**Background**
Schools and colleges teach robotics with machines that must fit on a pupil's desk. Dealers ask for a complete kit in which a six-axis robot arm, guided by a camera, sorts wooden blocks into bins. The maker builds small teaching robots. Teachers unpack the kit, finish building it themselves and buy spares through the dealer.

**Goals**
- Sort 40 mm wooden cubes of about 50 g into four bins, through lessons of two hours.
- Pick up cubes whose centres lie anywhere in an area of 100 × 60 mm, all in the camera's view.
- Reach 250 mm from the arm's base axis with the tool pointing down and a cube carried clear of the bins.
- Payload 250 g; joint speed 160°/s.
- Return to a taught point within 1 mm.
- One switch within the pupil's reach stops all motion.
- A 5 N knock shifts the camera by no more than 1 mm.
- A teacher sets the kit up within an hour, with ordinary hand tools.

**Constraints**
- 2,000 kits a year.
- Desk space 600 × 500 mm including leads; height 450 mm with the arm at rest; mass 4 kg at most.
- Dry classrooms up to 30 °C.
- Supply: a 12 V, 5 A desk adapter (60 W) with a 5.5 × 2.1 mm plug.
- The courses run on a Raspberry Pi 4 (85 × 56 mm), which must be built in. Its USB, network, video and 40-pin connections and its memory card stay accessible.
- Tools at the arm's end attach by toy-brick pins, Ø4.8 mm on an 8 mm grid.
- Assembly is by hand at benches. The maker can't take on a mould for any piece longer than 250 mm.

---

**1. What the lesson asks of the joints**

The worst pose is the arm stretched level, with the tool turned outward. The middle of a 40 mm payload then hangs 110.4 + 96 + √(73.2² + 130.6²) = 356 mm from the shoulder axis J2, which takes 0.25 × 9.81 × 0.356 = 0.87 N m. The links' own weight brings this to an estimated 1.6 N m. The elbow J3 takes 0.25 × 9.81 × 0.246 = 0.60 N m from the payload and an estimated 0.95 N m in all. The wrist pitch J4 takes an estimated 0.45 N m and J5 0.35 N m.

A 50 g cube is the daily load. With the tool down it adds only 0.05 × 9.81 × 0.28 = 0.14 N m at J2. The drives below have a continuous rating for the cube only, and 250 g is a short lift for them.

**2. Links side by side, so that the arm folds**

The upper arm stands 70 mm beside J1, and the forearm comes back over the column. The links pass each other, and the elbow turns ±150°. With the tool down, the arm picks between 144 and 287 mm from J1. A forked elbow that stopped at 120° would keep the tool 189 mm away and lose more than half of the pick area. The price is a tool that runs 66.4 mm to one side of J1, which the software corrects.

At carrying height, a reach of 250 mm needs 179 mm from J2 to J4. The two links give 206 mm.

**3. Bus servos that drive each link directly**

- J1 to J3: 45.2 × 24.7 × 35 mm, 1.0 N m rated, 2.9 N m at stall, gears 1:345.
- J4 to J6: 23 × 12 × 28 mm, 0.2 N m rated, 0.6 N m at stall, gears 1:320.

Stepper motors 42 mm square lose, because their corners don't fit the 43 mm bore of a 47 mm tube. At 160°/s the large servo's motor turns at 26.7 × 345 = 9,200 rpm. The encoder sits on the output and counts 4,096 steps a turn, so one step at J1 is 0.44 mm at 287 mm reach.

The J2 servo's tail hangs 35.1 mm below its axis, but the J1 seam is only 28 mm below it. The J1 coupling is therefore milled to a fork in which the tail stands.

**4. A hollow coupling and one thin bearing at each joint**

A servo's shaft shouldn't carry the tipping moment alone. A thin ball bearing between shell and coupling shares it: 30 × 42 × 7 at J1, 30 × 37 × 4 at J2 and J3, 25 × 32 × 4 at J4 to J6. At J1, even the shoulder's whole stall torque of 2.9 N m over the 36 mm ball circle is about 81 N a side, against a rating of 2.9 kN.

The couplings are aluminium 6061-T6; at J6 the tool flange takes the coupling's place. Leads enter through a window of 233° to 240° in the waist and run on along the axis, where they twist. No slip ring is needed, but beyond about ±110° the waist's wall drags the lead round with it. The slack for this has to be worked out, and the wear tested.

Torque passes through two moulded keys, each 7 mm wide, in notches of the coupling's disc. At J2's stall each key takes 2.9 / (2 × 0.018) = 81 N on about 7 mm² of flank in the shallower notch, or 12 MPa. One key alone would see 23 MPa, still below ABS's yield of about 40 MPa. The M2 screws only keep the keys in place. The notches differ in depth, so a link goes on one way only.

**5. Shells in halves**

Six links in two halves make 24,000 pieces a year. Printed at two hours each, they would take 48,000 machine hours, so they are moulded in ABS with 2 mm walls. Each pair parts in the plane of its link. Notched ribs grip the servo, and a split collar grips the bearing. A lip on the front half locates the back half. The longest half is 157 mm.

**6. Computer, boards and air in the base**

The computer lies on the floor with its USB and network sockets at the front. The interface board stands 25 mm above it on standoffs. The J1 servo hangs through a notch in that board and ends 3 mm above the heat sink.

The computer gives off 6 W. A 25 mm fan draws air in at the rear, and the air leaves by the video notch. I expect the inside to run about 15 K above the room, still to be tested.

**7. Living within 5 A**

Three large servos at stall would draw 3 × 2.7 = 8.1 A. An electronic fuse holds the servo bus to 3.8 A, and the 5 V converter takes about 1 A. The total is 4.8 A, and the computer runs on when the arm jams. The supply's plug has two contacts a pole, at 2.4 A each. J1 has its own lead, and a trunk feeds the other joints.

**8. Suction instead of fingers**

A gripper needs free space on both sides of a 40 mm cube and another 21 g servo at the arm's end. A 20 mm cup needs only the top face. Pulled straight, it holds 11 N against the payload's 2.5 N. Pump and valve stand in a box on the board, off the arm. The valve opens its vent only under current; one that vents without it would drop the cube as soon as the switch cuts the power. The air tube runs outside under straps, with loops that give the joints slack. The suction head plugs on with four toy-brick pins.

**9. A camera above the card**

A 100 g camera on the wrist would cost J4 0.1 × 9.81 × 0.073 = 0.07 N m of its 0.2, and the carried cube would block its view. I hang it from a mast, with the lens about 365 mm above the 150 mm marker card. The card's far corner is then 20° off the lens axis, which suits a wide 2.8 mm lens.

The mast is 20 × 20 slotted profile. A 5 N push at the top bends it 0.2 mm; a 10 mm aluminium rod would bend 2.9 mm. Its weak side is twist: a sideways push on the camera, 148 mm out, moves it by an estimated 3 mm. Slots that let a teacher move the boom aren't worth that.

**10. One board under everything**

A 500 × 400 × 5 mm acrylic board keeps arm and mast in register. It is too long for a mould, so it is laser-cut. It weighs 1,000 cm³ × 1.19 = 1.2 kg, the largest share of the kit. The arm stands on a moulded adapter that spreads its screws to 124 × 78 mm.

**Making**

- Moulded ABS: link shells, base, port panel, adapter, pump box, suction head. The base openings run down to the rim, so its mould needs no slides.
- Moulded PP: four sorting bins and a loading bin.
- Turned and milled 6061-T6: couplings and tool flange.
- Die-cast A380: camera case. Laser-cut 5052: its lid. Laser-cut acrylic: board and lamp window.
- FR4 circuit boards: interface, lamp and pump driver.
- Sawn: mast, boom and beech blocks. Die-cut PP: marker card.
- Bought: servos, bearings, computer, fan, camera module, pump, valve, cup, brackets and fasteners.

**Assembly and service**

1. Press each bearing on its coupling and screw the coupling to the servo's horn.
2. Close the column round the J1 drive.
3. Stack computer, interface board, fan and panel on the base floor. Add the column, lower the housing and screw it from below.
4. Stand the J2 drive in its fork and close the shoulder round it. For each later link, screw the back half to the disc before it, lay in drive and lead, then close the front half.
5. Screw the arm to its adapter. The teacher then screws adapter and mast to the board, hangs the camera, sets out card and bins, and plugs on the suction head.
6. For service, with the arm straight, the front half of any link above the column comes off and bares its servo. The ends of the shoulder and the upper arm lie inside the next link, whose front half comes off first. The memory card comes out through the rear of the base.

**Check against the brief**

- Four bins: met. The far right bin is 299 mm from J1, so the tool must lean out 12° there.
- Pick area: met, 110 × 70 mm for cubes that lie wholly on the card. All are in view: their tops lie within 17° of the lens axis, and a 2.8 mm lens covers about 20° even across the short side of a 1/4 inch sensor. The card's near 60 mm is too close for the arm on the centre line.
- Reach: met, 278 mm at carrying height, where the cube passes 4 mm above the tallest bin.
- Payload 250 g: missed as a continuous load. J2, J4 and J5 go over their rating but stay below stall. Whether the cup and the toy-brick pins hold it with the tool level is to be tested. J2 to J5 need drives rated for at least 1.6, 0.95, 0.45 and 0.35 N m, plus the load that the weight of these drives and of the brakes adds; their size, weight and current have to be worked out.
- Two-hour lessons with cubes: to be tested.
- Speed, and return within 1 mm: to be tested. Gear play and bearing tilt add to the encoder's step.
- One switch: missed in part. It sits within the pupil's reach, in the port panel at the board's front edge, and cuts all power, but there are no brakes, so the arm sags. The valve's vent stays shut, yet a held cube can still drop as air leaks in at the cup or back through the pump. J2 to J5 need brakes that close without current but give way to a hand's push, so that a trapped finger comes free. The brakes' room and current have to be worked out, the cup's holding time and how far J1 runs on tested.
- Camera knock: missed. A sideways knock twists the mast by an estimated 3 mm at the camera, and give in the board adds to that. The mast must resist twist and its footing must be stiffer, until a 5 N push moves the camera by no more than 1 mm in all. The mast's section and its hold on the board have to be worked out.
- Set-up within an hour: to be tested. It takes only hexagon keys of 2.5 and 3 mm and a 14 mm spanner.
- Desk space: met, about 500 × 435 mm with the kit's own leads, drawn without their plugs. That leaves 65 mm at the front for these and the adapter's plug. Height: met, 406 mm.
- Mass: about 3 kg by estimate, to be weighed with the stronger drives, the brakes and the stiffer mast.
- Supply: not shown yet. The kit's own loads with the present drives take about 4.8 A of the 5 A, and the electronic fuse's tolerance can use up the rest; its limit has to be worked out afresh. At best about 2 W is left for further USB devices. Whether the servo bus can feed the stronger drives and the brakes from its 3.8 A has to be worked out.
- Warm rooms: to be tested.
- Computer access: met for USB, network and the 40 pins. The video sockets lie 18 mm inside the base, where only plugs with slim bodies, up to about 11 mm wide, can reach them; to be tested with common leads. The memory card can be drawn out, but it lies 12 mm inside and needs tweezers. For both, larger openings or short extensions to the base's wall have to be worked out. Plug and toy-brick pins: met, with a 5.5 × 2.1 mm inlet and Ø4.8 mm holes on an 8 mm grid.
- Mould length: met, 157 mm at most of the 250 mm. Volume: the bench hours for 2,000 kits have to be worked out.

I accept two limits. Card and bins lie loose, so the camera must find the card by its markers. Most of the loading bin is out of reach with the tool down, so the pupil lays the cubes on the card. A hazard stays open: the joints' travel lets the arm strike the mast and camera. The software must keep it clear of them, and its limits have to be worked out and tested before release.

The model that follows has none of the changes that the check calls for yet, and the release waits for all of them.

design.py (build123d, millimetres) builds the pieces and their assembly, and ends with product, the parts list, where each made piece names the folder of its shop programs. Its other words: bodies: what moves as one, the first standing still; joins: how the copies of a body hold; joints: a tree, each at 0 in the pose drawn; holds_by: the pair that keeps a setting, or hand, or load; cables: drawn only; order: each copy with the way it comes from, and how far; show: about six seconds of the product at work; in_place: wound, tied or threaded where it sits; yearly: how many are made in a year; spec: the ratings, loads, sizes and flows of such a product; drives: what moves each axis; tools: tool points with their payload. Part 1 of 3:

FILE: design.py
"""Vision sorting kit: a six-axis desktop arm with suction head, a camera on a mast, and bins on an acrylic board."""

import math
from functools import cache
from typing import NamedTuple

from build123d import *


# ---------------------------------------------------------------- axes
SHOULDER_HEIGHT = 131.56  # mounting face to J2
COLUMN_HEIGHT = 70.42  # the base's top to J2
UPPER_ARM = 110.4  # J2 to J3
FOREARM = 96  # J3 to J4
WRIST_OFFSET = 66.39  # J1 to J5, sideways
WRIST = 73.18  # J4 to J6
FLANGE_FACE = 43.6  # J5 to the tool flange
POSE = (63, -5, 78, 11, 0, 0)
TRAVEL = (165, 135, 150, 145, 165, 175)  # to each side of the upright arm; the controller sets these limits, and keeps the links apart
SPEED = 160

# ---------------------------------------------------------------- arm shells
WALL = 2
DRAFT = 1
RIB_DRAFT = 0.5
SHUT_OFF = 4  # slope where the core meets the cavity
RIB = 1.4
SEAT_LAND = 2.6
GAP = 0.2  # each shell stops this far short of a joint's seam
BEND = 3  # radius on the inside of an elbow
FULLNESS = (0.75, 0.88)  # of an elbow's inside and outside; 0.55 would be a quarter circle
LIP, LIP_PLAY = 1, 0.1  # the front half's lip stands in the back half's rebate
COLUMN_R, SHOULDER_R, ELBOW_R, WRIST_R, HEAD_R = 24, 23.5, 23, 19.5, 19
FOREARM_R = (22, 20.5)  # it tapers from the elbow to the wrist
NECK_R, NECK_GAP = 20.5, 0.25  # reaches into the next link and carries the bearing
UPPER_ARM_X, FOREARM_X = 70, 0  # the tubes' places beside J1: the forearm comes back over the column
J1_SEAM = 28  # below J2
J2_SEAM, J3_SEAM, J4_SEAM = 38, 32, 42  # beside J1
J5_SEAM = 26  # below J6
J6_SEAM = 24.6  # ahead of J5
NECK_REACH = 44  # from an elbow's corner to the outer face of the bearing in its neck
HEAD_BACK, HEAD_BLEND, HEAD_EDGE = 28, 4, 1.5
BOSS_D, SEAT = 7, 2  # screw bosses, and the floor under a screw's head
PILOT_BOSS, PILOT = 5, 1.7  # the boss and the hole in which a tie screw forms its thread
TIE_DEPTH = 10  # a long boss reaches this far into the other half
TIE_BEHIND = 6.5  # from a bearing's inner face to the screws that shut its seat
CRUSH = 0.04  # bearing seats, keys and the servos' ribs press this far into what they hold
LEAD_IN = 1  # on keys and on the ribs' notches
AIR_HOLE = 1.6  # the small holes in the skin let the servos' warm air out
COLUMN_FOOT, EAR, EAR_R, EAR_WIDE = 45.5, 3, 43.5, 21.5  # the column's flange inside the base
CRADLE_END, CRADLE_HOOK = -31, 6  # the walls beside the J1 servo's tail, and the width of the hook under it

# Along each joint, from the end of a link toward the next one
SHOULDER_RIB = 1.3
FLUSH_SEAM = SHOULDER_RIB + GAP
DISC_FROM, DISC = 3.2, 4.5
DISC_RIB = DISC_FROM - FLUSH_SEAM - GAP
KEY, KEY_CORNER, KEY_RELIEF = 7, 1.5, 0.5  # each half shell has a key that lies in a notch of the disc and carries the torque
JOURNAL_LEAD, JOURNAL_WALL, RING = 1, 3, 2
WALL_ANGLE = 50  # the waist's wall reaches so far to each side, and ends in a round; the window for the lead is 240 degrees wide
RUN_OUT = 0.1  # that round runs out of the turned face, and leaves no step in it
HORN, HORN_GAP, HORN_PILOT = 3, 0.5, 5
FORK_PLAY, FORK_CHANNEL = 0.3, (15, 8.5)  # the J2 servo's tail stands in the base coupling, over a channel for the leads
PRESS = 0.01  # k5 under a bearing's thin inner ring; the shoulder and the horn screws locate it
BREAK = 0.4  # lead-in on turned edges
SUNK_HEAD = 2.24  # of an ISO 10642 screw's thread


class Servo(NamedTuple):
    """A bus servo's case: nose and tail lie to either side of the output shaft."""
    width: float
    nose: float
    tail: float
    depth: float
    corner: float
    shaft: float  # how far the output shaft is drawn inside the case
    horn_d: float
    horn_grid: float
    horn_screw: float
    plug: tuple
    ledges: tuple = (0, 0)  # depth of the steps along the long edges of its face and of its back

    @property
    def between_ledges(self):
        return self.depth - sum(self.ledges)


class Joint(NamedTuple):
    """One size of joint: its servo, bearing and coupling."""
    servo: Servo
    bore: float
    outside: float
    wide: float
    shoulder_d: float
    disc_d: float
    keys: tuple  # radius of each notch's floor; they differ, so that a link goes on one way only
    waist_d: float
    waist_wall: float
    waist: float
    window: float
    opens: float  # the way that the window faces in mid travel; 90 is the servo's nose
    tie_aside: float
    sunk: float = 0  # how far the bearing lies inside the link

    @property
    def inner_face(self):
        return -self.sunk - self.wide

    @property
    def horn_at(self):
        return self.inner_face - JOURNAL_LEAD - self.waist

    @property
    def face_at(self):
        return self.horn_at - HORN - HORN_GAP


LARGE_SERVO = Servo(24.7, 10.1, 35.1, 35, 3, 8, 20, 9.9, 3, (9.9, 4.9), (2.5, 3.5))  # the stock case of the STS3215 class, with sockets for Molex 5264 plugs
SMALL_SERVO = Servo(12, 8, 15, 28, 2, 4, 16, 8, 2, (7.9, 4.5))  # the stock micro case of the STS3032 class, with sockets for JST PH plugs
SERVO_EDGE, SERVO_LEDGE, SOCKET_DEEP, SOCKET_PLAY = 1, 3.5, 3, 0.2
BASE_JOINT = Joint(LARGE_SERVO, 30, 42, 7, 33, 42, (18, 17), 26, 3, 18, 8.5, 0, 17, sunk=16)  # bearing 6806
ARM_JOINT = Joint(LARGE_SERVO, 30, 37, 4, 32, 39, (16.5, 15), 26, 3, 17.5, 8.5, 270, 17)  # bearing 6706
WRIST_JOINT = Joint(SMALL_SERVO, 25, 32, 4, 27, 33, (14, 13.5, 12.5, 13), 20, 2, 15, 6, 90, 14)  # bearing 6705
FLANGE_JOINT = WRIST_JOINT._replace(waist=0)


class Port(NamedTuple):
    """Where a joint lies in a link's plane: its origin, the way to the next link, and the side of the servo's nose."""
    x: float
    y: float
    angle: float
    joint: Joint
    nose: int = 1
    seam: float = FLUSH_SEAM
    turn: float = 0  # of the next link's plane against this one's

    @property
    def frame(self):
        return Pos(self.x, self.y) * Rot(0, 0, self.angle)

    def point(self, along, aside=0.0, up=0.0):
        return (self.frame * Pos(along, aside * self.nose, up)).position

    def seat(self, along=0.0):
        """The place of a turned piece or a servo: its z runs along the joint, its y toward the nose."""
        return self.frame * Pos(along, 0) * Rot(90 - 90 * self.nose, 0, 0) * Rot(0, 90, 0)

    def key_floor(self, front):
        """Radius of the notch in which the next link's front or back half has its key."""
        angle = (90 + 90 * self.nose + self.turn + 180 * (not front)) % 360
        return self.joint.keys[angle * len(self.joint.keys) // 360]


class Tie(NamedTuple):
    """A screw from half to half: the half that takes its head, and the height in that half at which the two bosses meet."""
    x: float
    y: float
    front: bool = True
    meet: float = -TIE_DEPTH


class Link(NamedTuple):
    """A link in its own plane XY, in which its two halves part."""
    inlet: Port | None
    corners: tuple  # x, y, radius before, radius after
    outlet: Port
    bulkheads: tuple  # the servo's ribs across the joint: depth behind its face; from and to, toward the nose
    keels: tuple  # its ribs along the joint: place toward the nose; from and to, behind its face
    ties: tuple = ()
    front_holes: tuple = ()
    seam_holes: tuple = ()  # x, y and the way out


# The ribs, and the ties whose heads lie in a back half
SMALL_BULKHEADS, SMALL_KEELS = ((4, -19, 22), (25, -14, -5.5)), ((-11.5, -2.2, 4), (-11.5, 25, 30.2))
J3_BEARING = UPPER_ARM_X - NECK_REACH
COLUMN = Link(None, (), Port(0, SHOULDER_HEIGHT - J1_SEAM - FLUSH_SEAM, 90, BASE_JOINT, -1), ((5.5, -20, 24),), ((5, 0, 5.5),))
SHOULDER = Link(COLUMN.outlet._replace(y=-J1_SEAM - FLUSH_SEAM), ((0, 0, COLUMN_R, SHOULDER_R),), Port(NECK_REACH, 0, 0, ARM_JOINT, 1, J2_SEAM - NECK_REACH),
                ((7, -21, 24), (28, -21, 24)), ((-14, -3.5, 40),), front_holes=((0, -10),), seam_holes=((0, 0, 180),))
UPPER = Link(SHOULDER.outlet, ((UPPER_ARM_X, 0, SHOULDER_R, SHOULDER_R), (UPPER_ARM_X, UPPER_ARM, SHOULDER_R, ELBOW_R)), Port(J3_BEARING, UPPER_ARM, 180, ARM_JOINT, -1, J3_BEARING - J3_SEAM),
             ((7, -40, 24), (28, -40, 24)), ((-14, -3.5, 40), (-30, -5, 40)), (Tie(UPPER_ARM_X, 15), Tie(UPPER_ARM_X, 67, False)), ((UPPER_ARM_X, 93),))
FORE = Link(UPPER.outlet._replace(y=0), ((FOREARM_X, 0, ELBOW_R, FOREARM_R[0]), (FOREARM_X, FOREARM, FOREARM_R[1], WRIST_R)), Port(J4_SEAM - FLUSH_SEAM, FOREARM, 0, WRIST_JOINT),
            SMALL_BULKHEADS, SMALL_KEELS, (Tie(FOREARM_X, 21), Tie(FOREARM_X, FOREARM - 21)))
WRIST_LINK = Link(FORE.outlet._replace(y=0), ((WRIST_OFFSET, 0, WRIST_R, HEAD_R),), Port(WRIST_OFFSET, WRIST - J5_SEAM - FLUSH_SEAM, 90, WRIST_JOINT, -1, turn=90),
                  SMALL_BULKHEADS, SMALL_KEELS, seam_holes=((WRIST_OFFSET, 8, 0),))
HEAD = Link(WRIST_LINK.outlet._replace(x=0, y=-J5_SEAM - FLUSH_SEAM), (), Port(J6_SEAM - FLUSH_SEAM, 0, 0, FLANGE_JOINT),
            SMALL_BULKHEADS, SMALL_KEELS[:1], front_holes=((-22.5, 0), (-11, 0)), seam_holes=((0, -22, 180),))
LINKS = (COLUMN, SHOULDER, UPPER, FORE, WRIST_LINK, HEAD)

# ---------------------------------------------------------------- head, flange and suction head
LED_SIDE, LED_HIGH, LED_FACE, LED_PITCH = 24, 12, 22, 3.6
LED_BACK = -HEAD_BACK + WALL + LED_HIGH + 0.1
TOOL_SOCKET, TOOL_SOCKET_X, SOCKET_RIM = (3.6, 9, 7), -7.5, 0.4
FLANGE_D, FLANGE_BOSS_D, FLANGE_BOSS = 36, 31, 3
FLANGE_LENGTH = FLANGE_FACE - HEAD.outlet.x
FLANGE_RECESS_D, FLANGE_RECESS, FLANGE_RECESS_EDGE, FLANGE_SINK_D = 22, 1.5, 0.3, 4.2
FLANGE_THREAD_R, FLANGE_THREAD, FLANGE_THREAD_DEPTH = 13, 2.5, 5
BRICK_GRID, BRICK_HOLE, BRICK_PIN = 8, 4.8, 7.2  # toy-brick standard: 4.8 holes on an 8 grid
BRICK_LAND, BRICK_LIP, BRICK_RELIEF = 6.2, 5.2, 5.3  # a pin's lip springs out behind this length of hole
SUCTION_D, SUCTION_LENGTH, SUCTION_FLOOR, SUCTION_TAPER = 28, 40, 1.5, 1.5
SPIGOT, CEMENT_GAP = 5, 0.05  # the cap is solvent-cemented into the body
CUP_HEX, CUP_HEX_HIGH, CUP_D, CUP_HIGH, AIR_BORE = 10, 9, 20, 18, 2.2
CUP_STEM, BARB, CUP_INSERT = 7, 8, (6, 6)  # the holder's M5 stem, the barb on its side, and the insert behind the floor
CUP_TIP = SUCTION_LENGTH + CUP_HEX_HIGH + CUP_HIGH
TUBE_D = 5
TRUNK_D, WRIST_LEAD_D = 3, 2  # bundles of five and of three wires AWG 24, sleeved where they cross a joint
RIBBON, POWER_D, WIRE_D = 1.3, 1.5, 1  # a ribbon is three wires AWG 22 side by side, drawn by its thickness
LEAD_BEND, PLUG_PITCH = 3.3, 2.5  # a bend's radius in diameters; from pin to pin
STRAP_WIDE, STRAP = 12, 1

# ---------------------------------------------------------------- base
BASE_R, BASE_EDGE, BASE_BLEND = 47.5, 10, 14
NOSE, NOSE_WIDE, FRONT_WALL, BASE_CORE_DRAFT = 56, 61, 1.3, 0.9
BASE_COLLAR, BASE_BORE_R = (29, 2), COLUMN_R + 0.15  # the collar's radius at its foot, and its height
BASE_HIGH = SHOULDER_HEIGHT - COLUMN_HEIGHT - BASE_COLLAR[1]
FLOOR = 2
ARCH_WIDE, ARCH_HIGH, ARCH_R = 54.4, 55.4, 7
VIDEO_NOTCH, VENT, VENT_PITCH, VENTS = (26, 17), (2.2, 32), 12.5, 3  # cooling air comes in at the vents and leaves by the notch
CARD_NOTCH = (22, 10)  # the memory card is drawn out through it, under the fan
FAN_SIDE, FAN_DEEP, FAN_BORE, FAN_HUB, FAN_STRUT, FAN_BLADES = 25, 6, 23.4, 13, 1.2, 7
FAN_Y, FAN_Z, FAN_PLAY = 36.8, 22.5, 0.15  # the middle of its outlet face
POSTS = [(x, y) for x in (-35.5, 35.5) for y in (-17.5, 17.5)]  # clear of the computer's side sockets
POST_D, POST_BORE, POST_TOP = 9, 6.4, 2.5
MOUNT_HOLES = [(x, y) for x in (-22, 22) for y in (-18, 18)]  # M3, beside the posts that carry the column
MOUNT_BOSS = 5.2
BASE_BRICK_HOLES = [(x * BRICK_GRID, y * BRICK_GRID) for x in (-4, 4) for y in (-1, 1)]  # for mounting on toy-brick pins
PANEL_Y = -53.8  # its front face
PANEL_TOP = BASE_HIGH - WALL - 0.6  # leaves room for the gate's stub under the roof
PI_WIDE, PI_LONG, PI_THICK, PI_Z = 56, 85, 1.4, 8.6  # Raspberry Pi 4 outline
PI_FRONT = PANEL_Y + WALL
PI_REAR = PI_FRONT + PI_LONG
PI_TOP = PI_Z + PI_THICK
PI_HOLES = [(x, PI_REAR - y) for x in (-24.5, 24.5) for y in (3.5, 61.5)]  # 58 x 49, M2.5
PI_PORTS = [(-19, 14.5, 16, 17.5), (-1, 14.5, 16, 17.5), (17.75, 16, 13.5, 21.3)]  # x, wide over the lips, high, deep: USB 2, USB 3, network
PI_SIDE_PORTS = [(11.2, 9, 3.2, 7.4, 1.3), (26, 7.2, 3.5, 8, 1.5), (39.5, 7.2, 3.5, 8, 1.5), (54, 7, 6, 12.5, 0)]  # from the rear, wide, high, deep, overhang: USB C, two micro HDMI, audio
PI_JACK = (6, 2.5)  # the audio socket's barrel
HEAT_SINK = (22, 6)  # it lies under the J1 servo
PI_HEADER, PI_CHIP = (24.5, PI_REAR - 32.5), (4.5, PI_REAR - 29)
PIN_PITCH, HEADER_PINS, HEADER_BASE = 2.54, 20, 2.5
HEADER = (HEADER_PINS * PIN_PITCH, 2 * PIN_PITCH, 8.5)
STANDOFF, STANDOFF_THREAD, PCB = 25, 7, 1.6
INTERFACE_WIDE, INTERFACE_Z = 55, PI_TOP + STANDOFF
INTERFACE_TOP = INTERFACE_Z + PCB
PIN_SOCKET_Z = INTERFACE_TOP + HEADER[1] / 2
INTERFACE_NOTCH = (11, 31)  # its end and its width; the J1 servo hangs through it
POWER_PLUG, TRUNK_PLUG, J1_PLUG, FAN_PLUG = (4, -30.5), (0, -19), (-18, -27.5), (16, 29)  # on the interface board
SWITCH_X, INLET_X, SWITCH_Z = -16.5, 16.5, 48.5
SWITCH_RIM, SWITCH_CUT, SWITCH_DEEP, SWITCH_TILT = (15, 10.5, 1.5), (13.5, 8.5), 10.5, 11
INLET_RIM, INLET_CUT, INLET_DEEP = (15, 10.5, 1), (9.3, 8.5), 11.5
SWITCH_TAGS, INLET_TAGS, TAG = (0, 5), (-2.5, 2.5), 4.5
PORT_PLAY = 0.4

# ---------------------------------------------------------------- board, adapter, card and bins
BOARD_WIDE, BOARD_DEEP, BOARD, BOARD_R = 500, 400, 5, 10
BOARD_NOTCH = (62, 6)
FOOT_D, FOOT = 20, 3
TOP = FOOT + BOARD
FEET = [(x, y) for x in (-225, 225) for y in (-175, 175)] + [(0, -180), (0, -100), (0, 120)]
ARM_Y = -149
ADAPTER_WIDE, ADAPTER_REAR, ADAPTER, ADAPTER_SKIN = 145, 49, 9, 2.5
ADAPTER_HOLES = [(x, y) for x in (-62, 62) for y in (-38, 40)]  # M4
MOUNT_SINK = 2  # the M3 heads lie this far inside the adapter
CARD_SIDE, CARD, CARD_CORNER, CARD_Y = 150, 0.5, 2, 10


class Bin(NamedTuple):
    """Outside sizes of the floor, and the height."""
    long: float
    wide: float
    high: float


SORTING_BIN, LOADING_BIN = Bin(70, 92, 45), Bin(91, 97, 48)
BIN_WALL, BIN_DRAFT, BIN_CORNER = 1.6, 3, 3
BIN_LEDGE, BIN_RIM, BIN_HOOK = 4, 7, 7  # stacking ledge: width, depth below the top; hanging lip at the back
BIN_MOUTH, BIN_FRONT, BIN_SLOPE = 11, 22, 23  # the front leans out, is this high, and the sides rise over this length
BIN_RIBS = (0.4, 0.72)  # of the floor's length; their feet stand on the whole width of the ledge below
SORTING_BINS = [(-200, -19, 0), (-200, -146, 0), (187, 108, 180), (187, -15, 180)]  # A, B, C, D
LOADING_BIN_AT = (-217, 109)
BLOCK, BLOCK_EDGE, BLOCK_PITCH, BLOCKS_AT = 40, 1, 40.6, (-171, 105)

# ---------------------------------------------------------------- mast and camera
PROFILE, SLOT, SLOT_LIP, SLOT_ROOM, SLOT_DEEP, PROFILE_BORE = 20, 6.2, 1.6, 11, 6.6, 4.2  # 20 x 20 profile, slot 6
MAST_Y, UPRIGHT, END_CAP = 188, 395, 2
BOOM, BOOM_TOP = 105, 399
BRACKET_LEG, BRACKET, BRACKET_HOLE = 28, 3, 18
MAST_INSERT, MAST_INSERT_HEAD, MAST_HOLE = (6.4, 4.5), (14, 2), 7  # a sleeve nut lies loose in its hole, and its wide flange bears under the board
FOOT_BRACKETS = (0, 180, 270)
CAMERA_Y, CAMERA_D, CAMERA_HIGH = 40, 64, 26
TONGUE, TONGUE_LONG, TONGUE_SLOT = 4, 119, (12, 5.5)
TONGUE_FIRST, TONGUE_PITCH, TONGUE_SLOTS = 50, 19, 4
LID_SCREW_R, CAMERA_BOSS = 25.5, 5.8
CAMERA_BOARD, CAMERA_HOLES = 34, [(-14, -14), (14, 14)]
CAMERA_STANDOFF, WINDOW_STANDOFF, STUD, LENS_D = (10, 5), (5, 3.5), 6, 14  # M2.5 standoffs: length, depth of the thread
LAMP_D, LAMP_BORE, LAMP_LED_R, LAMP_LEDS, LAMP_WIRES = 54, 16, 23, 8, (-11.5, 0)
LAMP_HOLES = [(x, -y) for x, y in CAMERA_HOLES]
PANE_D, PANE = 61, 2
CAMERA_LEAD_HOLE, CAMERA_LEAD_ANGLE, CAMERA_LEAD_Z = 5, 55, -12
CAMERA_LEAD_D = 3.5
MAST_STRAP_Z = 146
CLIPS = [(220, -74), (220, 58), (213, 188)]

# ---------------------------------------------------------------- pump box
PUMP_BOX, PUMP_BOX_R, PUMP_BOX_EDGE, PUMP_BOX_AT = (50, 70, 35), 8, 3, (136, -159)
PUMP_D, PUMP_FLAT, PUMP_LONG, PUMP_AT = 24, 10, 38, (-10, -8, 16)  # the middle of its front face
VALVE, VALVE_AT = (10, 20, 13), (12.5, 2, 16)
PUMP_POSTS, PUMP_POST_TOP = [(12, 24), (2, -13)], 26
DRIVER, DRIVER_AT, DRIVER_HOLES = (42, 15), (0, -25.2, 7), [(-17.5, 0), (17.5, 0)]
PUMP_PLUGS = {"pump": (4.3, 3.9), "valve": (11.4, 3.9)}  # on the driver board
PUMP_PLUG, PUMP_PLUG_X = (10.6, 5.6), -5
PUMP_OUTLET, PUMP_OUTLET_AT = 2, (-7, 21)  # lets the pumped air out, over the plug
PUMP_FOOT, PUMP_FEET = (8, 2), [(x, y) for x in (-18.5, 18.5) for y in (-28, 28)]

UP = (Align.CENTER, Align.CENTER, Align.MIN)
DOWN = (Align.CENTER, Align.CENTER, Align.MAX)
FLIP = Rot(180, 0, 0)


# ================================================================ plain solids
def slope(degrees):
    return math.tan(math.radians(degrees))


def block(x0, x1, y0, y1, z0, z1):
    return Solid.make_box(x1 - x0, y1 - y0, z1 - z0, Plane((x0, y0, z0)))


def fin(x0, x1, y0, y1, z0, z1, draft=RIB_DRAFT, true_at=None, y_draft=None):
    """A rib that is thickest at its root z1, and has the given sizes at true_at (its tip z0, if left out)."""
    levels = []
    for z in (z0, z1):
        run = 2 * (z - (z0 if true_at is None else true_at)) * math.copysign(1, z1 - z0)
        levels.append(Wire.make_rect(x1 - x0 + run * slope(draft), y1 - y0 + run * slope(y_draft or draft), Plane(((x0 + x1) / 2, (y0 + y1) / 2, z))))
    return Solid.make_loft(levels, ruled=True)


def peg(x, y, d, z0, z1, draft=RIB_DRAFT):
    """A round boss or core pin: d across at z0, and wider toward z1."""
    place = Plane((x, y, z0), z_dir=(0, 0, z1 - z0))
    if not draft:
        return Solid.make_cylinder(d / 2, abs(z1 - z0), place)
    return Solid.make_cone(d / 2, d / 2 + slope(draft) * abs(z1 - z0), abs(z1 - z0), place)


def seat_hole(x, y, d, z0, z1):
    """A moulded hole that grips: true to size over a short land at z0, with draft beyond."""
    land = z0 + math.copysign(SEAT_LAND, z1 - z0)
    return peg(x, y, d, z0, land, 0) + peg(x, y, d, land, z1)


def rod(start, end, r, end_r=None):
    """A level cylinder or cone from point to point."""
    start, end = Vector(start), Vector(end)
    place = Plane(start, x_dir=(0, 0, -1), z_dir=end - start)
    if end_r in (None, r):
        return Solid.make_cylinder(r, (end - start).length, place)
    return Solid.make_cone(r, end_r, (end - start).length, place)


def turned(*outline):
    """A piece turned about z from its (radius, z) outline."""
    with BuildPart() as piece:
        with BuildSketch(Plane.XZ):
            with BuildLine():
                Polyline(*outline, close=True)
            make_face()
        revolve(axis=Axis.Z)
    return piece.part


def countersink(x, y, d, z, way=1):
    """The seat of an ISO 10642 screw whose head is flush at z and whose shank points along way."""
    return Solid.make_cone(SUNK_HEAD * d / 2, d / 2, (SUNK_HEAD - 1) * d / 2, Plane((x, y, z), z_dir=(0, 0, way)))


# ================================================================ arm shells
CROWN = 26  # above every shell's top


def elbow(corner, back, ahead, r_in, r_out, wall):
    """A quarter bend: half ellipses span from its tight inner outline to its full outer one, and change from one radius to the other."""
    outlines = []
    for side, full in zip((1, -1), FULLNESS):
        apex = corner + (ahead * (r_in - wall) + back * (r_out - wall)) * side
        first = corner + back * (r_out + BEND) + ahead * (r_in - wall) * side
        last = corner + ahead * (r_in + BEND) + back * (r_out - wall) * side
        outlines.append((first, first + (apex - first) * full, last + (apex - last) * full, last))
    skins = []
    for up in (Vector(0, 0, 2), Vector(0, 0, -2)):
        arches = [[inner, inner + up * (r - wall), outer + up * (r - wall), outer] for inner, outer, r in zip(*outlines, (r_in, r_in, r_out, r_out))]
        skins.append(Face.make_bezier_surface(arches, [[1, 1 / 3, 1 / 3, 1]] * 4))
    ends = [Face(Wire([edge for skin in skins for edge in skin.edges().sort_by(Axis(corner, along))[-1:]])) for along in (back, ahead)]
    return Solid(Shell(skins + ends))


def has_neck(link):
    return link.outlet.seam < 0


@cache
def link_body(link, wall, past):
    """The link's round body, wall inside its skin; its open ends run past the true ones."""
    outlet, end = link.outlet, link.outlet.point(SHOULDER_RIB + past)
    with BuildPart() as body:
        if link == COLUMN:
            add(rod((0, COLUMN_FOOT - past), end, COLUMN_R - wall))
        elif link == HEAD:
            add(rod((-HEAD_BACK + wall, 0), end, HEAD_R - wall))
            add(rod(link.inlet.point(FLUSH_SEAM + GAP - past), (0, 0), HEAD_R - wall, HEAD_R - 1 - wall))
            fillet([edge for edge in body.edges() if edge.geom_type == GeomType.BSPLINE], HEAD_BLEND + wall)
        else:
            here, radius = link.inlet.point(link.inlet.seam + GAP - past), link.corners[0][2]
            stop = outlet.point(outlet.seam - GAP - wall) if has_neck(link) else end
            route = [here, *(Vector(x, y) for x, y, _, _ in link.corners), stop]
            for before, corner, after, (_, _, r_in, r_out) in zip(route, route[1:], route[2:], link.corners):
                back, ahead = (before - corner).normalized(), (after - corner).normalized()
                add(rod(here, corner + back * (r_out + BEND), radius - wall, r_in - wall))
                add(elbow(corner, back, ahead, r_in, r_out, wall))
                here, radius = corner + ahead * (r_in + BEND), r_out
            add(rod(here, stop, radius - wall))
            if has_neck(link):
                add(rod(stop, end, NECK_R - wall))
    return body.part


def parting_face(link, wall, past):
    """What the parting plane cuts from the link's body."""
    return link_body(link, wall, past).split(Plane.XY).faces().filter_by(Plane.XY).group_by(Axis.Z)[0]


def beyond_ends(link, past, draft):
    """Wedges that lean the open ends inward, so that they leave the mould."""
    wide = COLUMN_R + 2
    wedges = [link.outlet.frame * fin(SHOULDER_RIB + past, 12, -wide, wide, -CROWN, CROWN, draft, 0)]
    if link.inlet:
        start = link.inlet.seam + GAP - past
        wedges.append(link.inlet.frame * fin(start - 10, start, -wide, wide, -CROWN, CROWN, draft, 0))
    else:
        wedges.append(fin(-2 * wide, 2 * wide, COLUMN_FOOT - past - 10, COLUMN_FOOT - past, -CROWN, CROWN, draft, POSTS[-1][1]))
    return wedges


def step_wedge(link, wall):
    """Leans the ring face at the root of a neck."""
    if not has_neck(link):
        return []
    at = link.outlet.seam - GAP - wall
    wedge = fin(at, at + 1.5, -CROWN, CROWN, -1, CROWN, RIB_DRAFT) - rod((at - 2, 0), (at + 4, 0), NECK_R - wall)
    return [link.outlet.frame * wedge]


def servo_outline(servo, play=0.0, crush=0.0):
    with BuildSketch() as outline:
        with Locations((0, (servo.nose - servo.tail) / 2)):
            RectangleRounded(servo.width + 2 * (play - crush), servo.nose + servo.tail + 2 * play, servo.corner + play)
    return outline.sketch


def servo_body(servo, play=0.0):
    """The case between its ledges."""
    with BuildPart() as body:
        extrude(Pos(0, 0, play - servo.ledges[0]) * servo_outline(servo, play), amount=-servo.between_ledges - 2 * play)
        chamfer(body.faces().sort_by(Axis.Z)[0].edges() + body.faces().sort_by(Axis.Z)[-1].edges(), SERVO_EDGE)
    return body.part


def link_ties(link):
    """Its own ties, and one on each side of the waist, close behind the bearing; in the head the servo's tail takes the room of the second."""
    port, joint = link.outlet, link.outlet.joint
    sides = (1,) if link == HEAD else (1, -1)
    points = [port.point(joint.inner_face - TIE_BEHIND, side * joint.tie_aside) for side in sides]
    return [*link.ties, *(Tie(point.X, point.Y, False, LIP + LIP_PLAY) for point in points)]


def key_seat(link, front):
    """x, y and height of the key's tip, which an M2 screw holds in its notch."""
    point = link.inlet.point(DISC_FROM + DISC / 2)
    return point.X, point.Y, link.inlet.key_floor(front)


def servo_pocket(link):
    """Notched ribs that hold the servo all round, each notch with a lead-in."""
    port, face, servo = link.outlet, link.outlet.joint.face_at, link.outlet.joint.servo
    near, far = face - servo.ledges[0], face - servo.depth + servo.ledges[1]
    ends = sorted((-servo.tail * port.nose, servo.nose * port.nose))
    bulkheads = [(face - behind - RIB / 2, face - behind + RIB / 2, *sorted((start * port.nose, end * port.nose))) for behind, start, end in link.bulkheads]
    keels = [(face - end, face - start, aside * port.nose - RIB / 2, aside * port.nose + RIB / 2) for aside, start, end in link.keels]
    with BuildPart() as pocket:
        for plans, tip in ((bulkheads, servo.width / 2 - servo.corner - 3), (keels, servo.width / 2 - SERVO_LEDGE + GAP)):
            mouth = fin(far, near, *ends, tip + LEAD_IN, tip - LEAD_IN, 30)
            add([port.frame * (fin(*plan, tip, CROWN) - mouth) for plan in plans])
        extrude(port.seat(near) * servo_outline(servo, crush=CRUSH), amount=far - near, mode=Mode.SUBTRACT)
    return pocket.part


def bearing_seat(port):
    """A collar that grips the outer ring between two shoulders."""
    joint = port.joint
    end = SHOULDER_RIB - joint.sunk if joint.sunk else 6
    with BuildPart() as seat:
        add(fin(joint.inner_face - SHOULDER_RIB, end, -CROWN, CROWN, 0, CROWN))
        add(rod((joint.inner_face - 2, 0), (end + 1, 0), joint.outside / 2 - 1.1), mode=Mode.SUBTRACT)
        add(rod((joint.inner_face - CRUSH, 0), (CRUSH - joint.sunk, 0), joint.outside / 2 - CRUSH), mode=Mode.SUBTRACT)
    return port.frame * seat.part


def disc_collar(port):
    """The collar that takes a coupling's disc between two ribs, and the groove in it."""
    joint = port.joint
    start, reach = FLUSH_SEAM + NECK_GAP if port.seam < 0 else -3, joint.disc_d / 2 + 2.5
    low = LARGE_SERVO.width / 2 + 0.5 if joint == BASE_JOINT else 0  # the J2 servo passes through the shoulder's
    tight_at, near, far = joint.disc_d / 2 - 4.5, joint.disc_d / 4, 0.46 * joint.disc_d
    collar = fin(start, DISC_FROM + DISC + DISC_RIB, -reach, reach, low, CROWN, true_at=joint.disc_d / 4)
    collar -= rod((-5, 0), (12, 0), joint.shoulder_d / 2 + 0.5)
    groove = rod((0, 0), (12, 0), joint.disc_d / 2) & fin(DISC_FROM, DISC_FROM + DISC, -reach, reach, reach, -1, true_at=tight_at)
    collar -= [fin(DISC_FROM, DISC_FROM + DISC, *flanks, CROWN + 1, -1, true_at=tight_at) for flanks in ((near, far), (-far, -near))]  # cored out between its pads
    return port.frame * collar, port.frame * groove


def disc_key(port, front):
    """Its flanks are square to the turning force, so that the torque does not load the screw."""
    floor, half, start, end = port.key_floor(front), (KEY + CRUSH) / 2, DISC_FROM - GAP, DISC_FROM + DISC + GAP
    return port.frame * (fin(start, end, -half, half, floor, CROWN, true_at=floor + 2) & fin(start - 1, end + 1, LEAD_IN - half, half - LEAD_IN, floor, CROWN, y_draft=45))


def column_ears():
    """The flange by which the base's screws hold the column."""
    with BuildPart() as ears:
        add(rod((0, COLUMN_FOOT - 1), (0, COLUMN_FOOT + EAR + 1), EAR_R))
        add(fin(-CROWN * 2, CROWN * 2, COLUMN_FOOT - 9, COLUMN_FOOT + EAR, EAR_WIDE, 0, true_at=POSTS[-1][1]), mode=Mode.INTERSECT)
        for x, z in POSTS[1::2]:
            with BuildSketch(Plane.XZ.offset(-COLUMN_FOOT)):
                with Locations((x, z)):
                    Circle(1.7)
                    Polygon((-1.7, 0), (1.7, 0), (1.8, 5), (-1.8, 5), align=None)
            extrude(amount=2 * EAR, both=True, mode=Mode.SUBTRACT)
    return ears.part


def column_cradle():
    """The J1 servo's tail leaves the column inside the base: a wall beside it braces the flange and hooks over both its ledges. The walls, and the window in them."""
    servo, face = LARGE_SERVO, COLUMN.outlet.y + BASE_JOINT.face_at
    upper, lower, side, lip = face - servo.ledges[0], face - servo.depth + servo.ledges[1], servo.width / 2 - CRUSH, servo.width / 2 - SERVO_LEDGE + GAP
    start, hook = CRADLE_END - 1, CRADLE_END + CRADLE_HOOK
    walls = [fin(CRADLE_END, 0, COLUMN_FOOT + 1, upper + WALL, side + WALL, 0), fin(CRADLE_END, hook, lower - WALL, COLUMN_FOOT + 2, side + WALL, 0)]
    window = [fin(start, hook + 1, lower, upper, side, lip - 1, SHUT_OFF, y_draft=RIB_DRAFT), fin(start, 0, COLUMN_FOOT + 1, upper, side, lip - 1, SHUT_OFF, y_draft=RIB_DRAFT),
              fin(start - 0.5, hook + 1.5, lower - WALL - 1, COLUMN_FOOT, lip, -2, SHUT_OFF), fin(start - 0.5, 0, COLUMN_FOOT, face + GAP, lip, -2, SHUT_OFF),
              fin(-servo.tail, 0, COLUMN_FOOT - 0.3, COLUMN_FOOT + EAR + 0.3, side, -2, true_at=lip, y_draft=SHUT_OFF)]
    return walls, window


def trunk_clip():
    """The slot in the column's rib that grips the trunk above its plug."""
    level = COLUMN.outlet.y + BASE_JOINT.face_at - COLUMN.bulkheads[0][0]
    return fin(-TRUNK_D / 2, TRUNK_D / 2, level - RIB, level + RIB, TRUNK_D / 2 - TRUNK_PLUG[1], 0)


def led_pocket():
    """A notched rib and a stop that hold the LED controller behind the head's end wall."""
    middle, half = LED_BACK - LED_HIGH / 2, LED_SIDE / 2 + 0.05
    with BuildPart() as pocket:
        add(fin(middle - RIB / 2, middle + RIB / 2, -HEAD_R, HEAD_R, 0, CROWN))
        add(fin(middle - 3, middle + 3, -half, half, half, -1), mode=Mode.SUBTRACT)
        add(fin(LED_BACK + 0.1, LED_BACK + 0.1 + RIB, -7, 7, 8, CROWN))
    return pocket.part


@cache
def shell_outside(link):
    """What a link's two halves share outside."""
    with BuildPart() as outside:
        add(link_body(link, 0, 0).split(Plane.XY))
        if link == COLUMN:
            add(column_ears())
        if link == HEAD:
            add(fin(-HEAD_BACK - 5, -HEAD_BACK, -CROWN, CROWN, -1, CROWN), mode=Mode.SUBTRACT)
            fillet(outside.faces().sort_by(Axis.X)[0].edges().sort_by(Axis.Z)[1:], HEAD_EDGE)
        add(beyond_ends(link, -0.01, RIB_DRAFT) + step_wedge(link, 0), mode=Mode.SUBTRACT)
        if link == COLUMN:
            add(column_cradle()[0])
    return outside.part


@cache
def shell_room(link):
    """What a link's two halves share inside: its hollow, less the ribs and collars."""
    with BuildPart() as room:
        add(link_body(link, WALL, 3))
        if link in (SHOULDER, UPPER):  # the elbow's wall is a little thinner at the servo's corner
            add(link.outlet.seat(link.outlet.joint.face_at) * servo_body(LARGE_SERVO, GAP))
        add([servo_pocket(link), bearing_seat(link.outlet), *step_wedge(link, WALL)], mode=Mode.SUBTRACT)
        if link.inlet:
            collar, groove = disc_collar(link.inlet)
            add(collar, mode=Mode.SUBTRACT)
            add(groove)
        if link == HEAD:  # window for the LEDs
            half = LED_FACE / 2 + GAP
            add([led_pocket(), fin(-HEAD_BACK - 2, -HEAD_BACK + WALL, -CROWN, CROWN, -1, CROWN)], mode=Mode.SUBTRACT)
            add(fin(-HEAD_BACK - 3, -HEAD_BACK + WALL + 1, -half, half, half, -2, DRAFT) - fin(-HEAD_BACK - 6, -HEAD_BACK - 1.5, -CROWN, CROWN, -3, CROWN, SHUT_OFF, 0))
        for x, y, angle in link.seam_holes:
            half = AIR_HOLE / 2
            add(Pos(x, y) * Rot(0, 0, angle) * (rod((HEAD_R - 4, 0), (CROWN - 1, 0), half) + block(HEAD_R - 4, CROWN - 1, -half, half, -2 * LIP, 0)))  # it notches the lip
        add(beyond_ends(link, 2.2, SHUT_OFF), mode=Mode.SUBTRACT)
        if link == COLUMN:
            add(column_cradle()[1])
    return room.part


def tie_boss(link, tie, front):
    """The boss that a tie has in one half, from the height at which it meets the other; beside a bearing a web joins it to the wall."""
    d, low = (BOSS_D, tie.meet) if tie.front == front else (PILOT_BOSS, -tie.meet)
    with BuildPart() as boss:
        add(peg(tie.x, tie.y, d, low, CROWN))
        if tie not in link.ties:
            at = link.outlet.frame.inverse() * Pos(tie.x, tie.y)
            x, y = at.position.X, at.position.Y
            add(link.outlet.frame * fin(x - d / 3, x + d / 3, *sorted((y, math.copysign(CROWN, y))), max(low, 0), CROWN))
        if tie.front != front:
            top = TIE_DEPTH + 9.5 if tie in link.ties else link.outlet.joint.tie_aside - 4
            add(peg(tie.x, tie.y, PILOT, top, low - 1), mode=Mode.SUBTRACT)
    return boss.part


def shell_solids(link, front):
    """A half shell above its parting plane, as three solids: its outside, its room, and the holes that open outward."""
    outside, room, ties = shell_outside(link), shell_room(link), link_ties(link)
    if front:
        outside = outside + [Solid.extrude(face, (0, 0, -LIP)) for face in parting_face(link, WALL - LIP + LIP_PLAY / 2, -GAP)]
    else:
        room = room + [Solid.extrude(face, (0, 0, LIP + LIP_PLAY)) for face in parting_face(link, WALL - LIP - LIP_PLAY / 2, 1)]
    for tie in ties:
        boss = tie_boss(link, tie, front)
        room = room - boss
        if boss.bounding_box().min.Z < -GAP:  # it reaches into the other half
            outside = outside + peg(tie.x, tie.y, (BOSS_D if tie.front == front else PILOT_BOSS) + GAP, -abs(tie.meet) - GAP, 1, 0)
    # The screws' openings are wide enough for stock heads
    seats = [(tie.x, tie.y, tie.meet, 4.6) for tie in ties if tie.front == front]
    if link.inlet:
        room = room - disc_key(link.inlet, front)
        seats.append((*key_seat(link, front), 4.2))
    holes = [peg(x, y, d, high + SEAT, CROWN + 1) + peg(x, y, 2.4, high - 0.5, high + SEAT + 1) for x, y, high, d in seats]
    if front:
        holes += [peg(x, y, AIR_HOLE, HEAD_R - 3, CROWN + 1) for x, y in link.front_holes]
    if link == COLUMN and front:
        room = room + trunk_clip()
    if link == HEAD and not front:
        long, wide, _ = TOOL_SOCKET
        holes.append(block(TOOL_SOCKET_X - long / 2, TOOL_SOCKET_X + long / 2, -wide / 2, wide / 2, HEAD_R - 4, CROWN + 1))
    return outside, room, holes


def half_shell(link, front):
    outside, room, holes = shell_solids(link, front)
    with BuildPart() as shell:
        add(outside)
        add([room, *holes], mode=Mode.SUBTRACT)
        if not front:
            mirror(about=Plane.XY, mode=Mode.REPLACE)
    return shell.part


def make_column_front():
    return half_shell(COLUMN, True)


def make_column_back():
    return half_shell(COLUMN, False)


def make_shoulder_front():
    return half_shell(SHOULDER, True)


def make_shoulder_back():
    return half_shell(SHOULDER, False)


def make_upper_arm_front():
    return half_shell(UPPER, True)


def make_upper_arm_back():
    return half_shell(UPPER, False)


def make_forearm_front():
    return half_shell(FORE, True)


def make_forearm_back():
    return half_shell(FORE, False)


def make_wrist_front():
    return half_shell(WRIST_LINK, True)


def make_wrist_back():
    return half_shell(WRIST_LINK, False)


def make_head_front():
    return half_shell(HEAD, True)


def make_head_back():
    return half_shell(HEAD, False)


# ================================================================ joints
def horn_holes(servo):
    return [(x * servo.horn_grid / 2, y * servo.horn_grid / 2) for x in (-1, 1) for y in (-1, 1)]


def coupling_outline(joint):
    """Radius and z of a coupling's outside, from the ring's face to the disc's."""
    waist, journal, shoulder, disc = joint.waist_d / 2, (joint.bore + PRESS) / 2, joint.shoulder_d / 2, joint.disc_d / 2
    ring, start, top = joint.horn_at, joint.inner_face - JOURNAL_LEAD, DISC_FROM + DISC
    return [(waist - BREAK, ring), (waist, ring + BREAK), (waist, start), (journal - BREAK, start), (journal, start + 2 * BREAK), (journal, -joint.sunk),
            (shoulder, -joint.sunk), (shoulder, DISC_FROM), (disc - BREAK, DISC_FROM), (disc, DISC_FROM + BREAK), (disc, top - BREAK), (disc - BREAK, top)]


def coupling_bore(joint):
    """Radius and z of its inside, from the disc's face to the ring."""
    wide, narrow, top = joint.bore / 2 - JOURNAL_WALL, joint.waist_d / 2 - joint.waist_wall, DISC_FROM + DISC
    step = joint.inner_face + JOURNAL_LEAD
    return [(wide + BREAK, top), (wide, top - BREAK), (wide, step + wide - narrow), (narrow, step), (narrow, joint.horn_at + RING)]


def key_notches(joint):
    """Angle and floor radius of each notch in the disc."""
    return list(zip(range(0, 360, 360 // len(joint.keys)), joint.keys))


def wall_end(joint):
    """Middle and radius of the round in which the waist's wall ends, with the window facing +x."""
    r = joint.waist_wall - 0.5
    return (Rot(0, 0, 180 - WALL_ANGLE) * Pos(joint.waist_d / 2 + RUN_OUT - r, 0)).position, r


def waist_window(joint):
    middle, r = wall_end(joint)
    with BuildSketch() as wall:
        Circle(joint.waist_d / 2 + RUN_OUT)
        with Locations((middle.X + r, 0)):
            Rectangle(joint.bore, joint.bore, align=(Align.MAX, Align.CENTER), mode=Mode.INTERSECT)
        fillet(wall.vertices(), r)
    with BuildSketch() as window:
        Circle(joint.bore / 2)
        add(wall.sketch, mode=Mode.SUBTRACT)
    return Pos(0, 0, joint.horn_at + RING) * Rot(0, 0, joint.opens) * window.sketch


def coupling(joint):
    """Bottom ring for the servo's horn, open waist where the lead crosses, bearing journal, and top disc for the next shell."""
    with BuildPart() as piece:
        add(turned((HORN_PILOT / 2, joint.horn_at), *coupling_outline(joint), *coupling_bore(joint), (HORN_PILOT / 2, joint.horn_at + RING)))
        extrude(waist_window(joint), amount=joint.window, mode=Mode.SUBTRACT)
        with Locations(*[(x, y, joint.horn_at) for x, y in horn_holes(joint.servo)]):
            Cylinder(joint.servo.horn_screw / 2 + 0.15, RING, align=UP, mode=Mode.SUBTRACT)
        for angle, floor in key_notches(joint):
            with BuildSketch(Plane.XY.offset(DISC_FROM + DISC)):
                with Locations(Rot(0, 0, angle) * Pos(floor + KEY, 0)):
                    RectangleRounded(2 * KEY, KEY, KEY_CORNER)
            extrude(amount=-DISC - KEY_RELIEF, mode=Mode.SUBTRACT)
            with Locations(Rot(0, 0, angle) * Pos(floor, 0, DISC_FROM + DISC / 2) * Rot(0, 90, 0)):
                Cylinder(1, 8, align=DOWN, mode=Mode.SUBTRACT)  # M2
    return piece.part


def fork_slots():
    """Width and floor of the slot for the J2 servo's tail, and of the channel under it."""
    step = -SHOULDER.inlet.y - LARGE_SERVO.tail
    return (LARGE_SERVO.width + FORK_PLAY, step), (FORK_CHANNEL[0], step - FORK_CHANNEL[1])


def make_base_coupling():
    with BuildPart() as piece:
        add(coupling(BASE_JOINT))
        for wide, floor in fork_slots():
            with Locations((0, 0, floor)):
                Box(wide, 2 * BASE_JOINT.disc_d, BASE_JOINT.disc_d, align=UP, mode=Mode.SUBTRACT)
    return piece.part


def make_arm_coupling():
    return coupling(ARM_JOINT)


def make_wrist_coupling():
    return coupling(WRIST_JOINT)


def bearing_ring(joint, inner):
    """One ring of a thin ball bearing; the balls' path is drawn on the inner one."""
    pitch, ball = (joint.bore + joint.outside) / 4, (joint.outside - joint.bore) / 8
    near, far = (joint.bore / 2, pitch - ball / 2) if inner else (pitch + ball / 2, joint.outside / 2)
    with BuildPart() as ring:
        with BuildSketch(Plane.XZ):
            with Locations(((near + far) / 2, joint.inner_face + joint.wide / 2)):
                Rectangle(far - near, joint.wide)
            chamfer(vertices().group_by(Axis.X)[0 if inner else -1], 0.2)
            with Locations((pitch, joint.inner_face + joint.wide / 2)):
                Circle(ball if inner else ball + 0.02, mode=Mode.ADD if inner else Mode.SUBTRACT)
        revolve(axis=Axis.Z)
    return ring.part


def servo_sockets(servo):
    """The two three-pin sockets, side by side on the bus: each plane's z points out of the case, its x along the row of pins."""
    if servo == LARGE_SERVO:
        return [Plane((x, -17, -servo.depth), x_dir=(0, 1, 0), z_dir=(0, 0, -1)) for x in (-3.5, 3.5)]
    return [Plane((0, servo.nose, z), x_dir=(1, 0, 0), z_dir=(0, 1, 0)) for z in (-19.5, -13.5)]


def servo_case(servo):
    """Motor, spur gears, magnetic encoder and driver in one case; the output shaft runs in its two ball bearings."""
    with BuildPart() as case:
        add(servo_body(servo))
        if any(servo.ledges):  # the raised covers; the one on the back begins behind the shaft
            half = servo.width / 2 - SERVO_LEDGE
            add([block(-half, half, SERVO_EDGE - servo.tail, servo.nose - SERVO_EDGE, -servo.depth / 2, 0), block(-half, half, SERVO_EDGE - servo.tail, -servo.nose, -servo.depth, -servo.depth / 2)])
        Cylinder(3, servo.shaft, align=DOWN, mode=Mode.SUBTRACT)
        with Locations(*[socket.location for socket in servo_sockets(servo)]):
            Box(servo.plug[0] + SOCKET_PLAY, servo.plug[1] + SOCKET_PLAY, SOCKET_DEEP, align=DOWN, mode=Mode.SUBTRACT)
    return case.part


def servo_horn(servo):
    """The splined output shaft with its aluminium horn."""
    top, pilot, end = HORN_GAP + HORN, HORN_PILOT / 2 - 0.025, 0.1 - servo.shaft
    with BuildPart() as horn:
        add(turned((0, end), (2.98, end), (2.98, HORN_GAP), (servo.horn_d / 2, HORN_GAP), (servo.horn_d / 2, top), (pilot, top), (pilot, top + 1.2), (pilot - 0.3, top + 1.5), (0, top + 1.5)))
        with Locations(*[(x, y, HORN_GAP) for x, y in horn_holes(servo)]):
            Cylinder(servo.horn_screw / 2, HORN, align=UP, mode=Mode.SUBTRACT)
    return horn.part


BRICK_HOLES = [(BRICK_GRID, 0), (0, BRICK_GRID), (-BRICK_GRID, 0), (0, -BRICK_GRID)]
FLANGE_THREADS = [tuple((Rot(0, 0, angle) * Pos(FLANGE_THREAD_R, 0)).position)[:2] for angle in range(45, 360, 90)]
FLANGE_FLOOR = FLANGE_LENGTH - FLANGE_RECESS


def flange_outline():
    """Radius and z of the flange's outside, from the hub's face to the boss."""
    joint, rim, boss = FLANGE_JOINT, FLANGE_D / 2, FLANGE_BOSS_D / 2
    journal, back, front = (joint.bore + PRESS) / 2, FLUSH_SEAM + GAP, FLANGE_LENGTH - FLANGE_BOSS
    return [(journal - BREAK, joint.horn_at), (journal, joint.horn_at + 2 * BREAK), (journal, 0), (joint.shoulder_d / 2, 0), (joint.shoulder_d / 2, back),
            (rim - BREAK, back), (rim, back + BREAK), (rim, front - 0.8), (rim - 0.8, front), (boss, front), (boss, FLANGE_LENGTH - BREAK), (boss - BREAK, FLANGE_LENGTH)]


def make_tool_flange():
    joint, recess, edge = FLANGE_JOINT, FLANGE_RECESS_D / 2, FLANGE_RECESS_EDGE
    with BuildPart() as flange:
        add(turned((HORN_PILOT / 2, joint.horn_at), *flange_outline(), (recess + edge, FLANGE_LENGTH), (recess, FLANGE_LENGTH - edge), (recess, FLANGE_FLOOR), (HORN_PILOT / 2, FLANGE_FLOOR)))
        with Locations(*[(x, y, joint.horn_at + RING) for x, y in horn_holes(joint.servo)]):
            Cylinder(FLANGE_SINK_D / 2, FLANGE_FLOOR - joint.horn_at - RING, align=UP, mode=Mode.SUBTRACT)
            Cylinder(1.15, RING, align=DOWN, mode=Mode.SUBTRACT)
        with Locations(*[(x, y, FLANGE_FLOOR) for x, y in BRICK_HOLES]):
            Cylinder(BRICK_HOLE / 2, BRICK_LAND, align=DOWN, mode=Mode.SUBTRACT)
        add([peg(x, y, BRICK_RELIEF, joint.horn_at, FLANGE_FLOOR - BRICK_LAND, 0) for x, y in BRICK_HOLES], mode=Mode.SUBTRACT)
        with Locations(*[(x, y, FLANGE_LENGTH) for x, y in FLANGE_THREADS]):
            Cylinder(FLANGE_THREAD / 2, FLANGE_THREAD_DEPTH + 2, align=DOWN, mode=Mode.SUBTRACT)
    return flange.part


def make_led_controller():
    with BuildPart() as unit:
        with BuildSketch():
            RectangleRounded(LED_SIDE, LED_SIDE, 3)
        extrude(amount=LED_HIGH)
        with BuildSketch(Plane.XY.offset(LED_HIGH)):
            RectangleRounded(LED_FACE, LED_FACE, 1.5)
        extrude(amount=WALL)
        with BuildSketch(Plane.XY.offset(LED_HIGH + WALL)):
            with GridLocations(LED_PITCH, LED_PITCH, 5, 5):
                Rectangle(2, 2)
        extrude(amount=-0.3, mode=Mode.SUBTRACT)
        with Locations((0, 10, 0)):  # bus and tool sockets
            Box(14, 3, 6, mode=Mode.SUBTRACT)
    return unit.part

def make_tool_socket():
    long, wide, deep = TOOL_SOCKET
    with BuildPart() as socket:
        Box(long - 0.1, wide - 0.1, deep, align=DOWN)
        Box(long + 2 * SOCKET_RIM, wide - 0.1, SOCKET_RIM, align=DOWN)
        with BuildSketch(Plane.XZ):  # snap wedges under the shell's wall
            side, under = long / 2 - 0.1, -SOCKET_RIM - WALL - 0.1
            Polygon((side, under), (side + 0.5, under), (side, under - 3), align=None)
            mirror(about=Plane.YZ)
        extrude(amount=1.5, both=True)
        Box(long - 1.2, wide - 1.2, deep - 2, align=DOWN, mode=Mode.SUBTRACT)
        with Locations((0, 0, 2 - deep)):
            with GridLocations(1, 2, 1, 3):
                Box(0.5, 0.5, 3.5, align=UP)
    return socket.part


# ================================================================ suction head; its z runs from the flange's face toward the cup
def make_brick_pin():
    """A thin tube with a collar, slit at both ends; its lips catch behind their holes, and their 30 degree ramps let go under a hand's pull."""
    grip, lip, collar, bore = BRICK_HOLE / 2, BRICK_LIP / 2, 2.9, 1.7
    crest = BRICK_LAND + (lip - grip) / slope(30)
    half = [(bore, BRICK_PIN), (grip - 0.2, BRICK_PIN), (lip, crest), (grip, BRICK_LAND), (grip, 0), (collar, 0)]
    with BuildPart() as pin:
        add(turned(*half, *[(r, -FLANGE_RECESS - z) for r, z in reversed(half)]))
        with Locations((0, 0, BRICK_PIN), (0, 0, -FLANGE_RECESS - BRICK_PIN)):
            Box(1, 2 * collar, 2 * BRICK_LAND, mode=Mode.SUBTRACT)
            with GridLocations(1, 2 * grip + 1, 1, 2):
                Box(2 * collar, 1, 2 * (BRICK_PIN - BRICK_LAND), mode=Mode.SUBTRACT)
    return pin.part


def make_suction_cap():
    root = SUCTION_D / 2 - WALL - CEMENT_GAP
    tip, end = root - SPIGOT * slope(SUCTION_TAPER), WALL + SPIGOT
    with BuildPart() as cap:
        add(peg(0, 0, SUCTION_D, WALL, 0, 0))
        add(turned((tip - 1.2, WALL), (root, WALL), (tip, end), (tip - BREAK, end + BREAK), (tip - 1.1, end + BREAK)))
        add([peg(x, y, 7, BRICK_LAND, WALL, DRAFT) for x, y in BRICK_HOLES])
        add([seat_hole(x, y, BRICK_HOLE, 0, BRICK_LAND) for x, y in BRICK_HOLES], mode=Mode.SUBTRACT)
    return cap.part


SUCTION_END_R = SUCTION_D / 2 - (SUCTION_LENGTH - WALL) * slope(SUCTION_TAPER)


def suction_room():
    floor = SUCTION_LENGTH - SUCTION_FLOOR
    narrow = SUCTION_D / 2 - WALL - (floor - 1 - WALL) * slope(SUCTION_TAPER)
    return turned((0, WALL), (SUCTION_D / 2 - WALL, WALL), (narrow, floor - 1), (narrow - 1, floor), (0, floor))


def make_suction_body():
    floor, (insert_d, insert) = SUCTION_LENGTH - SUCTION_FLOOR, CUP_INSERT
    with BuildPart() as body:
        add(turned((0, WALL), (SUCTION_D / 2, WALL), (SUCTION_END_R, SUCTION_LENGTH), (0, SUCTION_LENGTH)))
        fillet(body.edges().sort_by(Axis.Z)[-1], 3)
        add(suction_room(), mode=Mode.SUBTRACT)
        add(peg(0, 0, insert_d + 5, floor - insert, floor))
        add([seat_hole(0, 0, insert_d, floor, floor - insert), peg(0, 0, 5.3, floor, SUCTION_LENGTH, 0)], mode=Mode.SUBTRACT)
    return body.part


def barb(long):
    """For a hose of 3 mm bore, along z from its root."""
    return turned((0, 0), (1.6, 0), (1.6, long - 3), (2, long - 3), (1.5, long), (0, long))


def make_cup_fitting():
    """A holder with the air led in from the side: the tube goes on its barb in the open, and the M5 stem is blind."""
    side = Plane((0, 0, CUP_HEX_HIGH / 2), z_dir=(0, 1, 0)).location
    with BuildPart() as fitting:
        add(hexagon(CUP_HEX, 0, CUP_HEX_HIGH))
        Cylinder(2.5, CUP_STEM, align=DOWN)
        Cylinder(2.25, CUP_HEX_HIGH + 4.5, align=UP)
        add(side * barb(CUP_HEX / 2 + BARB))
        add([peg(0, 0, AIR_BORE, CUP_HEX_HIGH / 3, 2 * CUP_HEX_HIGH, 0), side * peg(0, 0, AIR_BORE - GAP, 0, CUP_HEX + BARB, 0)], mode=Mode.SUBTRACT)
    return fitting.part


def make_suction_cup():
    outside = [(3.75, 0), (3.75, 4.5), (9.2, 8.3), (9.2, 9.1), (6.15, 12.9), (CUP_D / 2, CUP_HIGH)]
    return turned(*outside, *[(r - 1.5, z) for r, z in reversed(outside)])


def strap(round_of, lead_d):
    """A hook-and-loop strap wound round a tube or profile and round the lead that lies on its +x side."""
    reach = round_of.bounding_box().max.X
    with BuildSketch() as inside:
        add(round_of)
        with Locations((reach + lead_d / 2 + 0.3, 0)):
            Circle(lead_d / 2 + 0.3)
        for side in (1, -1):
            Polygon((reach + lead_d * 0.8, side * lead_d * 0.45), (reach * 0.75, side * reach * 0.65), (reach * 0.5, 0), align=None)
    with BuildPart() as band:
        with BuildSketch():
            offset(inside.sketch, amount=STRAP)
            add(inside.sketch, mode=Mode.SUBTRACT)
        extrude(amount=STRAP_WIDE / 2, both=True)
    return band.part


def disc(r):
    with BuildSketch() as shape:
        Circle(r)
    return shape.sketch


def square(side):
    with BuildSketch() as shape:
        Rectangle(side, side)
    return shape.sketch


# ================================================================ base; its origin lies on J1, in the mounting face
def base_plan(inset, front_inset=None):
    """The base's outline: a circle that blends into the port face."""
    front = NOSE - (inset if front_inset is None else front_inset)
    with BuildSketch() as plan:
        Circle(BASE_R - inset)
        Rectangle(NOSE_WIDE - 2 * inset, front, align=(Align.CENTER, Align.MAX))
        fillet([corner for corner in plan.vertices() if -front + 1 < corner.Y < -1], BASE_BLEND + inset)
    return plan.sketch


def base_body(inset, front_inset, draft):
    start = FLOOR + GAP
    with BuildPart() as body:
        extrude(Pos(0, 0, start) * base_plan(inset, front_inset), amount=BASE_HIGH - inset - start, taper=draft)
        fillet(body.faces().sort_by(Axis.Z)[-1].edges().sort_by(Axis.Y)[1:], BASE_EDGE - inset)
    return body.part
